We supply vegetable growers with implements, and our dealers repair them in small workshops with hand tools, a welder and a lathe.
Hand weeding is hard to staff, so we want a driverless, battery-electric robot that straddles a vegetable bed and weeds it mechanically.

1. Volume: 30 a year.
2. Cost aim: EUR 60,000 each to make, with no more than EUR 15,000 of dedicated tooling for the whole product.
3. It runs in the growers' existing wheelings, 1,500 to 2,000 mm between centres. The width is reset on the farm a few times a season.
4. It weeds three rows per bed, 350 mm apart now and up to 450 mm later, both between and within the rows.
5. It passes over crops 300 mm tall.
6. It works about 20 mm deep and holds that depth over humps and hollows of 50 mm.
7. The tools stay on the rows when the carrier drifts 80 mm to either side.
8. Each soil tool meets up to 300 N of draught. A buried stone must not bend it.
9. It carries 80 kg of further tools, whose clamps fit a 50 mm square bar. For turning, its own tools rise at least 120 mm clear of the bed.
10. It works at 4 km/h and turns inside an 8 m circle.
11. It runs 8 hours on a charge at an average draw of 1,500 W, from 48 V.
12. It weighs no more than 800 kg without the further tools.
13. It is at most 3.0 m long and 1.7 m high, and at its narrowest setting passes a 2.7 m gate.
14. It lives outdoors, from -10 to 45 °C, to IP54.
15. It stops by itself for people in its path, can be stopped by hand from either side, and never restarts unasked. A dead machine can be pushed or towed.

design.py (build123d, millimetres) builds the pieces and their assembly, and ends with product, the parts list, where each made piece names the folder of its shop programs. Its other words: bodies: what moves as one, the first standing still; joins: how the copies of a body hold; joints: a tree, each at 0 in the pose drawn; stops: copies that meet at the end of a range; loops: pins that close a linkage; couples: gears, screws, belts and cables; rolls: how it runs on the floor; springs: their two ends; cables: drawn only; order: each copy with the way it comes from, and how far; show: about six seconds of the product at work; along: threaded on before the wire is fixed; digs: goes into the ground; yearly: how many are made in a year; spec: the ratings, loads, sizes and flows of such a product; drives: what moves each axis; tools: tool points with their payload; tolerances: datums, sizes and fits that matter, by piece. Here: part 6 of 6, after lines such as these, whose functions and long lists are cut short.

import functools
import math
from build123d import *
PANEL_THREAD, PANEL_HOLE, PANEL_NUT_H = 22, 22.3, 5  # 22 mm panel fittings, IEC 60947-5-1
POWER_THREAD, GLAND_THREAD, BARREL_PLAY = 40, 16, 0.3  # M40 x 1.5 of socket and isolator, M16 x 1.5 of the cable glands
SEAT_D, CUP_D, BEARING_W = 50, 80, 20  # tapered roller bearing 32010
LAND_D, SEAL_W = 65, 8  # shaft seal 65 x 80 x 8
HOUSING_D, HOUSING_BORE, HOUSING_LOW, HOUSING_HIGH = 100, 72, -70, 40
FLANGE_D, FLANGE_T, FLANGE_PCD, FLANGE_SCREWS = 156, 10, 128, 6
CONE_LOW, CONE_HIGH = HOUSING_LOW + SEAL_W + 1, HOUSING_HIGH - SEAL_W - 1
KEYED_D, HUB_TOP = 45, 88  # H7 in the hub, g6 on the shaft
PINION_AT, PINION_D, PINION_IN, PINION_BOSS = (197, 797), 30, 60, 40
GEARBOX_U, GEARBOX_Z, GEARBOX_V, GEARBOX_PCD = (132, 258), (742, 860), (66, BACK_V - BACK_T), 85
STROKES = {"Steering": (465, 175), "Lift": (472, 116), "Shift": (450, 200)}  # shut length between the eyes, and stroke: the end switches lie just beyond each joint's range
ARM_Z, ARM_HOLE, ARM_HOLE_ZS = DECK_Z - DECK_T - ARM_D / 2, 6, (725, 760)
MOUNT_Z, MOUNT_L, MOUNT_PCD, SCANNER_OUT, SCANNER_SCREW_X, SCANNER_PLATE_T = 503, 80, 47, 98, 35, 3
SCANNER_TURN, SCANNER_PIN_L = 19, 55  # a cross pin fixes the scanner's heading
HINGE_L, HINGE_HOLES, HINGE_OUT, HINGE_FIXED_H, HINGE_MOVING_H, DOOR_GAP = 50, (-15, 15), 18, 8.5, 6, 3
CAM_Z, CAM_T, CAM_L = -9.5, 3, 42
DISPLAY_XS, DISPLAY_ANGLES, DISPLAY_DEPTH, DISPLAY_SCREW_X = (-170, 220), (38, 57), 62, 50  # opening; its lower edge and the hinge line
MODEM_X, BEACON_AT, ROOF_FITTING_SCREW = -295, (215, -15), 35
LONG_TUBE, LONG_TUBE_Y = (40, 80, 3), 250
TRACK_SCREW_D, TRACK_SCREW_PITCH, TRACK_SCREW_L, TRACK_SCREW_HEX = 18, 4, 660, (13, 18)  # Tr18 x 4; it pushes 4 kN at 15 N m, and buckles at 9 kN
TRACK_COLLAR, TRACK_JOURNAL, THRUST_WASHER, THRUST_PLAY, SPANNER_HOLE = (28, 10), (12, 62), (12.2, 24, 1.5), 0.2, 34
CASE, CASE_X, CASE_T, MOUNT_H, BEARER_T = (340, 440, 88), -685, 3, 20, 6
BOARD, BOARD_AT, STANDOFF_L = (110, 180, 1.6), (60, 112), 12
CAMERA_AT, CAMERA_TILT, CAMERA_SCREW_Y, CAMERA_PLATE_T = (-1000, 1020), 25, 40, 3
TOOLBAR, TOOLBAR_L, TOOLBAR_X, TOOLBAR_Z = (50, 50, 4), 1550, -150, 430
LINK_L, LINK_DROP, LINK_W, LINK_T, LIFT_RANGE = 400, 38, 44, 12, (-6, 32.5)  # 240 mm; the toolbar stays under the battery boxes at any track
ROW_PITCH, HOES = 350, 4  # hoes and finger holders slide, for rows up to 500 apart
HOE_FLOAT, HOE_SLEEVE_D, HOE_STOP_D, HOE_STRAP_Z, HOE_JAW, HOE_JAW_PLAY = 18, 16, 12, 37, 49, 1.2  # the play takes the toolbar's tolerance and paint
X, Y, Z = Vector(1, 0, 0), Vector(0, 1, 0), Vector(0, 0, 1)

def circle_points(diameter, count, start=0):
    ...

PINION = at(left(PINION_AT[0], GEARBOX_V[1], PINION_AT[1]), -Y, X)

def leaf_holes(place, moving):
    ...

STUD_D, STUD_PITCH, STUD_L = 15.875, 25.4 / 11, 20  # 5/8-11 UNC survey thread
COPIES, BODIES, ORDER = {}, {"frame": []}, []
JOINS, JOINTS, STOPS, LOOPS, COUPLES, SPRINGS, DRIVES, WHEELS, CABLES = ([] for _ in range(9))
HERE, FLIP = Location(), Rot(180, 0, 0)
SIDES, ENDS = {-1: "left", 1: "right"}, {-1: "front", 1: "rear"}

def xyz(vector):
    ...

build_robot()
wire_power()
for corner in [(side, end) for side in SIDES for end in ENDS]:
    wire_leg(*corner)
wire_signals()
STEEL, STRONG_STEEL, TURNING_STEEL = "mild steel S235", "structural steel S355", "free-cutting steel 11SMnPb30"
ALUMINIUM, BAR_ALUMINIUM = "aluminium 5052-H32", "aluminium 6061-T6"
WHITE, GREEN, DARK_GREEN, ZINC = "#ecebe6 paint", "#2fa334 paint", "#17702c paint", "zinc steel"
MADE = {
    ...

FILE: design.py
    "Nose plate": (STEEL, WHITE), "Camera plate": (STEEL, WHITE), "Case bearer": (STEEL, WHITE), "Roof post": (STEEL, WHITE),
    "Ridge tube": (STEEL, WHITE), "Track clamp": (STRONG_STEEL, WHITE), "Case tray": (ALUMINIUM, GREEN), "Case lid": (ALUMINIUM, WHITE),
    "Stop board": ("FR4", "green plastic"), "Nose skin": (ALUMINIUM, WHITE), "Roof skin": (ALUMINIUM, WHITE), "Tail panel": (ALUMINIUM, WHITE),
    "Nose hatch": (ALUMINIUM, GREEN), "Antenna base": (ALUMINIUM, WHITE), "Antenna post": (BAR_ALUMINIUM, WHITE),
    "Carrier cheek": (STRONG_STEEL, WHITE), "Carrier end": (STEEL, WHITE), "Lift link": (STRONG_STEEL, DARK_GREEN), "Link tube": (STEEL, DARK_GREEN),
    "Lift lever": (STEEL, DARK_GREEN), "Link sleeve": (TURNING_STEEL, ZINC), "Eye sleeve": (TURNING_STEEL, ZINC), "Head cheek": (STEEL, DARK_GREEN),
    "Head tube": (STEEL, DARK_GREEN), "Shift lug": (STEEL, DARK_GREEN), "Guide rod": ("hardened shaft steel", "chrome"),
    "Toolbar": (STEEL, DARK_GREEN), "Guide end plate": (STEEL, DARK_GREEN), "Hoe clamp": (STEEL, DARK_GREEN), "Hoe strap": (STRONG_STEEL, DARK_GREEN),
    "Hoe link": (STEEL, DARK_GREEN), "Hoe sleeve": (TURNING_STEEL, ZINC), "Spring spool": (TURNING_STEEL, ZINC), "Hoe spring": ("spring steel", ZINC),
    "Hoe upright": (STEEL, DARK_GREEN), "Hoe bar": (STEEL, DARK_GREEN), "Fork leg": (STEEL, DARK_GREEN), "Share holder": (STEEL, DARK_GREEN),
    "Finger holder": (STEEL, ZINC), "Share shank": (STRONG_STEEL, ZINC), "Finger shank": (STEEL, ZINC),
    "Share": ("wear steel 450 HB", "black paint"), "Deck left": (STRONG_STEEL, WHITE), "Deck right": (STRONG_STEEL, WHITE),
    "Deck rail": (STEEL, WHITE), "Deck cross rail": (STEEL, WHITE), "Battery box": (STEEL, WHITE), "Tail plate": (STEEL, WHITE),
    "Pivot plate": (STEEL, WHITE), "Crossbeam": (STRONG_STEEL, WHITE), "Actuator bracket": (STEEL, WHITE), "Latch keeper": (STEEL, WHITE),
    "Ridge post": (STEEL, WHITE), "Side cover": (ALUMINIUM, GREEN), "Scanner arm": (STEEL, WHITE), "Corner arm": (STEEL, WHITE),
    "Arm foot": (STEEL, WHITE), "Arm sleeve": (BAR_ALUMINIUM, WHITE), "Scanner mount": (BAR_ALUMINIUM, WHITE), "Scanner plate": (ALUMINIUM, WHITE),
    "Leg back plate": (STRONG_STEEL, WHITE), "Leg face plate": (STEEL, WHITE), "Leg wall": (STEEL, WHITE), "Leg top wall": (STEEL, WHITE),
    "Leg cross tube": (STEEL, WHITE), "Hub ring": (STEEL, WHITE), "Mud guard": (STEEL, WHITE), "Motor floor": (STEEL, WHITE),
    "Leg gusset": (STEEL, WHITE), "Arch outer plate": (STEEL, WHITE), "Arch inner plate": (STEEL, WHITE), "Arch vault": (STEEL, WHITE),
    "Arch top": (STEEL, WHITE), "Pivot shaft": (STRONG_STEEL, WHITE), "Lower leg plate": (ALUMINIUM, GREEN), "Upper leg plate": (ALUMINIUM, GREEN),
    "Small leg plate": (ALUMINIUM, GREEN), "Motor shroud": (ALUMINIUM, WHITE), "Gearbox shroud": (ALUMINIUM, WHITE),
    "Bearing housing": (STRONG_STEEL, "dark grey paint"), "Axle": (STRONG_STEEL, ZINC), "Hub flange": (STRONG_STEEL, ZINC),
    "End washer": (STEEL, ZINC), "Wheel sprocket": ("steel C45", "blackened steel"), "Drive pinion": ("steel C45", "blackened steel"),
    "Idler post": (TURNING_STEEL, ZINC), "Steering crank": ("steel C45", GREEN), "Sensor bracket": (STEEL, ZINC),
    "Front cowl left": (ALUMINIUM, GREEN), "Front cowl right": (ALUMINIUM, GREEN), "Front flank left": (ALUMINIUM, GREEN),
    "Front flank right": (ALUMINIUM, GREEN), "Rear cowl left": (ALUMINIUM, GREEN), "Rear cowl right": (ALUMINIUM, GREEN),
    "Rear flank left": (ALUMINIUM, GREEN), "Rear flank right": (ALUMINIUM, GREEN), "Tail wall left": (ALUMINIUM, GREEN),
    "Tail wall right": (ALUMINIUM, GREEN), "Hood left": (ALUMINIUM, WHITE), "Hood right": (ALUMINIUM, WHITE),
    "Ridge strip left": (STRONG_STEEL, GREEN), "Ridge strip right": (STRONG_STEEL, GREEN), "Roof wing left": (ALUMINIUM, WHITE),
    "Roof wing right": (ALUMINIUM, WHITE), "Cowl diamond": (ALUMINIUM, GREEN), "Socket box": (ALUMINIUM, GREEN), "Socket box lid": (ALUMINIUM, GREEN),
    "Rear door": (ALUMINIUM, WHITE), "Hood rib": (ALUMINIUM, WHITE), "Hinge rib": (ALUMINIUM, WHITE), "Hood quadrant": (STEEL, WHITE),
    "Display tray": (ALUMINIUM, WHITE), "Display hatch": (ALUMINIUM, GREEN), "Hood handle": ("stainless steel 304", "stainless steel"),
    "Case side": (ALUMINIUM, GREEN), "Outer hoe bar": (STEEL, DARK_GREEN), "Finger clamp": (STEEL, DARK_GREEN), "Take-up plate": (STEEL, ZINC),
    "Cowl stiffener": (STEEL, ZINC), "Scanner arm seat": (STEEL, WHITE), "Corner arm seat": (STEEL, WHITE), "Track nut bracket": (STEEL, WHITE),
    "Track shim": (ALUMINIUM, "aluminium"), "Hoe head": (STEEL, DARK_GREEN), "Hood gutter": (STEEL, WHITE), "Yoke gusset": (STRONG_STEEL, WHITE),
    "Ridge lug": (STEEL, WHITE), "Hood lug": (ALUMINIUM, WHITE),
}


def thread(d, pitch, start, end, male=False):
    return {"male": male, "d": d, "pitch": pitch, "from": xyz(Vector(start)), "to": xyz(Vector(end))}


def bought(name, grams, finish, material=None, threads=()):
    return {"bought": name, "grams": grams, "finish": finish, **({"material": material} if material else {}), **({"threads": list(threads)} if threads else {})}


def m5_holes(points, depth=10):
    return [thread(5, 0.8, p, Vector(p) + Z * depth) for p in points]


def barrel(length, d=PANEL_THREAD):
    return [thread(d, 1.5, (0, 0, 0), (0, 0, -length), True)]


def leaf_threads(use, moving):
    if use == "Hood":
        return m5_holes([(x, HINGE_OUT if moving else -HINGE_OUT, -7) for x in HINGE_HOLES], 6.8)
    return m5_holes([hole.position for hole in leaf_holes(HERE, moving)], 7)


GEARMOTOR = "gearmotor: brushless motor 48 V 900 W 3000 rpm, hypoid reducer 40:1, spring brake 6 N m with hand release and its switch, encoder"
TRAVELS = {use: f"stroke {stroke}, {shut} between the eyes when shut" for use, (shut, stroke) in STROKES.items()}
ACTUATORS = {
    "Steering": f"linear actuator 48 V 2.6 kN 40 mm/s, {TRAVELS['Steering']}, self-locking screw, end switches and potentiometer",
    "Lift": f"linear actuator 48 V 6.8 kN 15 mm/s, {TRAVELS['Lift']}, self-locking screw, built-in driver, end switches and potentiometer",
    "Shift": f"linear actuator 48 V 1.7 kN 50 mm/s, {TRAVELS['Shift']}, self-locking screw, built-in driver, end switches and potentiometer"}
WHEEL = "disc wheel 14 x 5.5 with tyre 7-14"
HINGES = {"Hood": "torque hinge 50 mm 8 N m", "Hatch": "torque hinge 50 mm 1.5 N m with stop", "Display": "torque hinge 50 mm 0.8 N m with stop"}
IDLER = "idler sprocket for chain 60, 13 teeth, on a sealed ball bearing, bore 16"
SCANNER, LATCH = "safety laser scanner 24 V 8 W, two relay contacts", "quarter-turn T-handle latch with detent"
DEPTH_WHEEL, FINGER_WHEEL = "depth wheel 200 x 60 on ball bearings", "finger weeder 250 on ball bearings"
BEACON, ANTENNA, STOP_BUTTON = "LED beacon 24 V 6 W", "GNSS antenna, 5/8-11 mount", "emergency stop button 22 mm, two break contacts"
TRACK_SCREW = f"lead screw Tr{TRACK_SCREW_D} x {TRACK_SCREW_PITCH} with collar, M12 journal, hexagon end and bronze flange nut"
ROOF_FITTING_HOLES = m5_holes([(0, y, 0) for y in (-ROOF_FITTING_SCREW, ROOF_FITTING_SCREW)])

BOUGHT = {
    "Bearing cup": bought("cup of tapered roller bearing 32010", 130, "steel", "bearing steel 100Cr6"),
    "Bearing cone": bought("cone of tapered roller bearing 32010", 240, "steel", "bearing steel 100Cr6"),
    "Shaft seal": bought("shaft seal 65 x 80 x 8", 25, "black rubber", "rubber NBR"),
    "Hub key": bought("parallel key DIN 6885 A 14 x 9 x 50", 48, "steel", "steel C45"),
    "Pinion key": bought("parallel key DIN 6885 8 x 7 x 56", 24, "steel", "steel C45"),
    "Gearbox": bought(GEARMOTOR, 3000, "aluminium", threads=[
        thread(8, 1.25, (PINION * Pos(x, y, 0)).position, (PINION * Pos(x, y, -16)).position) for x, y in circle_points(GEARBOX_PCD, 4, 45)]),
    "Gearbox output": bought(GEARMOTOR, 1300, "steel", threads=[thread(8, 1.25, (0, 0, -PINION_IN), (0, 0, -PINION_IN - 28))]),
    "Wheel motor stator": bought(GEARMOTOR, 4600, "aluminium"),
    "Wheel motor rotor": bought(GEARMOTOR, 1800, "steel"),
    "Wheel motor brake": bought(GEARMOTOR, 1400, "zinc steel"),
    "Brake release knob": bought("pull knob with twist lock and Bowden cable, for a 22 mm hole", 110, "black plastic", threads=barrel(30)),
    "Wheel motor encoder": bought(GEARMOTOR, 200, "black plastic"),
    "Chain": bought("roller chain 60H, 19.05 mm pitch, 74 links, greased for life behind O-rings", 2700, "blackened steel"),
    "Idler inner ring": bought(IDLER, 17, "steel", "bearing steel 100Cr6"),
    "Idler sprocket": bought(IDLER, 420, ZINC, "steel C45"),
    "Plough bolt": bought("plough bolt M8 x 35, class 10.9, countersunk head with a square neck", 15, "blackened steel", threads=[thread(8, 1.25, (0, 0, -10), (0, 0, -35), True)]),
    "Bearing shim": bought("shim rings DIN 988 22 x 32, a pack of about 2 mm", 7, "steel"),
    "Wheel rim": bought(WHEEL, 6500, "#9a9a8c paint", STEEL),
    "Tyre": bought(WHEEL, 9500, "black rubber", "rubber NR"),
    "Grommet": bought("grommet for a 26 mm hole", 4, "black rubber", "rubber EPDM"),
    "Deck grommet": bought("grommet for a 26 mm hole in 2.5 mm sheet", 4, "black rubber", "rubber EPDM"),
    "Antenna grommet": bought("grommet for a 26 mm hole in 2 mm sheet", 4, "black rubber", "rubber EPDM"),
    "Tube plug": bought("ribbed plug for tube 33.7 x 2.6", 4, "black plastic", "LDPE"),
    "Sensor magnet": {"bought": "MAGNET 15x4"},
    "Steering angle sensor": bought("absolute magnetic encoder, single turn, 24 V", 80, "black plastic", threads=barrel(12)),
    **{f"{use} actuator": bought(name, 3400, "#55585c paint") for use, name in ACTUATORS.items()},
    **{f"{use} actuator rod": bought(name, 800, "stainless steel") for use, name in ACTUATORS.items()},
    "Motor controller": bought("two-channel motor controller 48 V 60 A, CAN, safe torque off, IP65", 650, "black paint"),
    "Battery pack": bought("lithium battery 51.2 V 70 Ah with protection, fuse and thermistor, IP65", 31000, "#2f3a45 paint"),
    "Navigation computer": bought("fanless computer 24 V 35 W, with a two-contact watchdog relay", 1600, "black paint"),
    "RTK receiver": bought("RTK receiver with inertial unit 24 V 4 W", 300, "aluminium"),
    "Main contactor": bought("contactor box 48 V 200 A: two contactors in series with mirror contacts, coils 24 V, precharge, branch fuses, charging relay with two break contacts and 50 A fuse, CAN hub", 1900, "black plastic"),
    "Main fuse": bought("fuse 58 V 160 A in a holder with a negative bus bar", 400, "black plastic"),
    "Converter": bought("DC/DC converter 48 V to 24 V 8 A", 900, "aluminium"),
    "Laser scanner": bought(SCANNER, 600, "#d8dadc paint", threads=m5_holes([(x, 0, 0) for x in (-SCANNER_SCREW_X, SCANNER_SCREW_X)])),
    "Scanner window": bought(SCANNER, 350, "black plastic"),
    "Row camera": bought("stereo camera 24 V 4 W", 350, "black paint", threads=m5_holes([(0, y, 0) for y in (-CAMERA_SCREW_Y, CAMERA_SCREW_Y)], -10)),
    "Display": bought("operator display 24 V 6 W", 700, "dark grey plastic", threads=m5_holes([(x, 0, 0) for x in (-DISPLAY_SCREW_X, DISPLAY_SCREW_X)])),
    "Modem": bought("mobile modem 24 V 3 W in a radome", 350, "white plastic", threads=ROOF_FITTING_HOLES),
    "Beacon base": bought(BEACON, 250, "black plastic", threads=ROOF_FITTING_HOLES),
    "Beacon": bought(BEACON, 200, "#f0560f plastic"),
    "Satellite antenna": bought(ANTENNA, 350, "#f07f1e plastic", threads=[thread(STUD_D, STUD_PITCH, (0, 0, 0), (0, 0, STUD_L + 2))]),
    "Antenna radome": bought(ANTENNA, 150, "light grey plastic"),
    "Whip aerial": bought("whip aerial 868 MHz", 40, "black plastic", threads=barrel(10)),
    "Marker lamp": bought("LED marker lamp 24 V 1 W", 30, "white plastic", threads=barrel(10)),
    "Stop button body": bought(STOP_BUTTON, 60, "black plastic", threads=barrel(30)),
    "Stop button": bought(STOP_BUTTON, 20, "#d0202a plastic"),
    "Reset button": bought("push button 22 mm, one make contact, IP67", 40, "#1f55b0 plastic", threads=barrel(30)),
    "Charging socket": bought("charging socket 58 V 40 A with pilot contact", 150, "black plastic", threads=barrel(20, POWER_THREAD)),
    "Battery isolator": bought("battery isolator switch 58 V 200 A", 250, "#d0202a plastic", threads=barrel(20, POWER_THREAD)),

    **{piece: bought(f"panel nut M{d} x 1.5", grams, "stainless steel", threads=[thread(d, 1.5, (0, 0, 0), (0, 0, PANEL_NUT_H))])
       for piece, d, grams in (("Panel nut", PANEL_THREAD, 8), ("Panel nut M40", POWER_THREAD, 22), ("Panel nut M16", GLAND_THREAD, 6))},
    "Cable gland": bought("cable gland M16 x 1.5 for 4 to 8 mm, IP68, with sealing ring", 7, "black plastic", threads=barrel(9, GLAND_THREAD)),
    "Breather": bought("membrane breather plug M16 x 1.5, IP67", 4, "black plastic", threads=barrel(9, GLAND_THREAD)),
    "Case gasket": bought("self-adhesive closed-cell EPDM foam strip 12 x 6", 16, "black rubber", "foam"),
    **{piece: {**bought("cable tie 200 x 4.8, weatherproof", 1, "black plastic", "PA6"), "flexible": True} for piece in ("Cable tie", "Hood cable tie left", "Hood cable tie right")},
    "Wing trim": bought("self-adhesive edge trim for 2 mm sheet", 5, "black rubber", "rubber EPDM"),
    "Latch body": bought(LATCH, 30, "black plastic", threads=barrel(9)),
    "Latch handle": bought(LATCH, 50, "black plastic", threads=m5_holes([(0, 0, CAM_Z - CAM_T + 0.2)], 11)),
    "Latch cam": bought("latch cam 42 mm, straight", 22, ZINC),
    "Cranked latch cam": bought("latch cam 42 mm, cranked", 25, ZINC),
    **{f"{use} hinge {leaf} leaf": bought(name, 50, "#d8dadc paint", threads=leaf_threads(use, leaf == "moving")) for use, name in HINGES.items() for leaf in ("fixed", "moving")},
    **{f"Hood trim {end} {hand}": bought("edge trim for 2 mm sheet, push-on clip profile", 50, "black rubber", "rubber EPDM") for end in ENDS.values() for hand in SIDES.values()},
    "Rubber mount": bought("rubber-metal mount 25 x 20, M6", 25, "black rubber", threads=[thread(6, 1, (0, 0, 0), (0, 0, -10), True), thread(6, 1, (0, 0, MOUNT_H), (0, 0, MOUNT_H - 10))]),
    "Standoff": {"bought": f"STANDOFF M3x{STANDOFF_L}"},
    "Link bush": bought("flanged plain bearing 20 x 23 x 12, wrapped bronze with a PTFE lining", 13, "bronze", "phosphor bronze"),
    "Guide bush": bought("flanged linear ball bearing unit for a 30 mm shaft, self-aligning, with wiper seals", 850, "dark grey paint"),
    "Hoe bush": bought("polymer plain bearing 16 x 18 x 20", 1.5, "dark grey plastic", "acetal (POM)"),
    "Depth wheel": bought(DEPTH_WHEEL, 1000, "black rubber"),
    "Depth wheel axle": bought(DEPTH_WHEEL, 120, ZINC),
    "Finger wheel": bought(FINGER_WHEEL, 750, "#d9722b plastic"),
    "Finger wheel axle": bought(FINGER_WHEEL, 90, ZINC),
    "Hoe stop pin": bought(f"slotted spring pin ISO 8752 {HOE_STOP_D} x 32", 17, ZINC, "spring steel"),
    "Scanner pin": bought(f"slotted spring pin ISO 8752 {ARM_HOLE} x {SCANNER_PIN_L}", 8, ZINC, "spring steel"),
    "Track screw": bought(TRACK_SCREW, 1150, "stainless steel", "stainless steel 304", [thread(12, 1.75, (0, 0, -LONG_TUBE[0] - 2), (0, 0, -TRACK_JOURNAL[1]), True)]),
    "Track nut": bought(TRACK_SCREW, 270, "bronze", "phosphor bronze"),
    "Thrust washer": bought("bronze thrust washer 12 x 24 x 1.5", 4, "bronze", "phosphor bronze"),
    "Carrier shim": bought("slotted shims 50 x 50, a pack of about 3 mm", 48, "stainless steel", "stainless steel 304"),
    "Guide shim": bought("shim washers 10.5 x 28, a pack of about 3 mm", 12, "stainless steel", "stainless steel 304"),
}
STANDARDS = {"Bolt": "ISO4017", "Shaft bolt": "ISO4017", "Shear bolt": "ISO4017", "Wheel bolt": "ISO4017", "Cap screw": "ISO4762", "Button screw": "ISO7380", "Set screw": "ISO4026",
             "Lock nut": "ISO7040", "Thin nut": "ISO4035", "Washer": "ISO7089", "Clinch nut": "CLINCH"}
FASTENERS = {piece: {"bought": f"{STANDARDS[kind]} M{size}", "finish": "zinc flake steel"}
             for piece in COPIES for kind, _, size in [piece.split(",")[0].rpartition(" M")] if kind in STANDARDS}

PIECES = {**{name: {"folder": name.lower().replace(" ", "_").replace("-", "_"), "material": material, "finish": finish} for name, (material, finish) in MADE.items()}, **BOUGHT, **FASTENERS}

STEERINGS = {f"{ENDS[end]} {SIDES[side]} steering": end for end in ENDS for side in SIDES}

product = {
    "name": "Autonomous vegetable weeding robot",
    "yearly": 30,
    "pieces": PIECES,
    "bodies": BODIES,
    "joins": JOINS,
    "joints": JOINTS,
    "stops": STOPS,
    "loops": LOOPS,
    "couples": COUPLES,
    "springs": SPRINGS,
    "drives": DRIVES,
    "tools": [{"on": "Toolbar-1", "at": [TOOLBAR_X, 0, TOOLBAR_Z], "payload_kg": 80}],  # further tools on the bar
    "rolls": {"along": [-1, 0, 0], "wheels": WHEELS},
    "digs": [f"Share-{k + 1}" for k in range(HOES)],
    # 48 V (51.2 V, 280 Ah; 31 A at work, 160 A peak): four packs, 25 mm2 -> main fuse 160 A -> isolator -> contactor box.
    # Charging socket (40 A, 6 mm2) -> charging relay and 50 A fuse in the contactor box, behind the isolator; its pilot contact closes that relay, whose break contacts open the stop circuit.
    # 48 V switched, in cables that also carry CAN and torque-off: contactor box -> rear -> front controller of each side (16 and 10 mm2), -> lift (6 A) and shift (5 A) actuator.
    # Each controller: channel 1 -> wheel motor (22 A, 40 A peak) and its encoder; channel 2 -> steering actuator (6 A);
    # its own 24 V outputs -> the motor's brake (0.9 A), the angle sensor and the marker lamp. It doesn't drive while the switch of the brake's hand release is open.
    # 24 V (converter, 8 A, fed ahead of the contacts) -> stop board -> scanners, beacon and computer (2.3 A) -> RTK receiver, camera, modem and display.
    # The stop board has two channels, each through one contact of both stop buttons, both scanners, the computer's watchdog and the charging relay.
    # Each channel holds a force-guided relay, one of the two contactors and one torque-off input of the controllers: either cuts all drives, and the brakes fall in.
    # They close again only as the reset button, wired straight to the board, is let go, and only if both relays and both contactors had dropped while it was held.
    "cables": CABLES,
    "order": ORDER,
    "show": [
        {"move": {"roll": 700, "shift": 60}, "seconds": 1.1},
        {"move": {"roll": 1400, "shift": -60}, "seconds": 1.1},
        {"move": {"lift": LIFT_RANGE[1], "shift": 0}, "seconds": 1.2},
        {"move": {name: end * 35 for name, end in STEERINGS.items()}, "seconds": 1},
        {"move": {name: 0 for name in STEERINGS}, "seconds": 1},
        {"move": {"lift": 0}, "seconds": 1}],
    "tolerances": {
        "Bearing housing": {"general": "ISO 2768-mK", "datums": [[FLANGE_D / 2 - 4, 0, 0], [HOUSING_D / 2, 0, -20]],
                            "features": [{"at": [CUP_D / 2, 0, z], "size": "JS7", "position": 0.04, "ra": 1.6} for z in (CONE_LOW + 10, CONE_HIGH - 10)]},
        **{spindle: {"general": "ISO 2768-mK", "datums": [[0, LAND_D / 2 - 3, CONE_LOW], [0, SEAT_D / 2, CONE_LOW + 10]], "features": [
            *[{"at": [0, SEAT_D / 2, z], "size": "js6", "ra": 0.8} for z in (CONE_LOW + 10, CONE_HIGH - 10)],
            {"at": [0, KEYED_D / 2, HUB_TOP - 20], "size": "js6", "ra": 1.6}, {"at": [0, LAND_D / 2, HOUSING_LOW + SEAL_W / 2], "size": "h9", "ra": 0.8}]}
           for spindle in ("Pivot shaft", "Axle")},
        **{hub: {"general": "ISO 2768-mK", "datums": [[0, LAND_D / 2 - 4, CONE_HIGH], [0, KEYED_D / 2, HUB_TOP - 20]], "features": [
            {"at": [0, KEYED_D / 2, HUB_TOP - 20], "size": "H7", "ra": 1.6}, {"at": [0, LAND_D / 2, HOUSING_HIGH - SEAL_W / 2], "size": "h9", "ra": 0.8}]}
           for hub in ("Wheel sprocket", "Steering crank")}},
    "spec": {"grams": 800000, "size": [2500, None, None], "volts": 48, "watts": 1500, "run_hours": 8, "use": "vehicle, outdoor", "celsius": [-10, 45], "ip": 54,
             "loads": [{"on": "Share-2", "newtons": 300, "way": [1, 0, 0]}]},
}
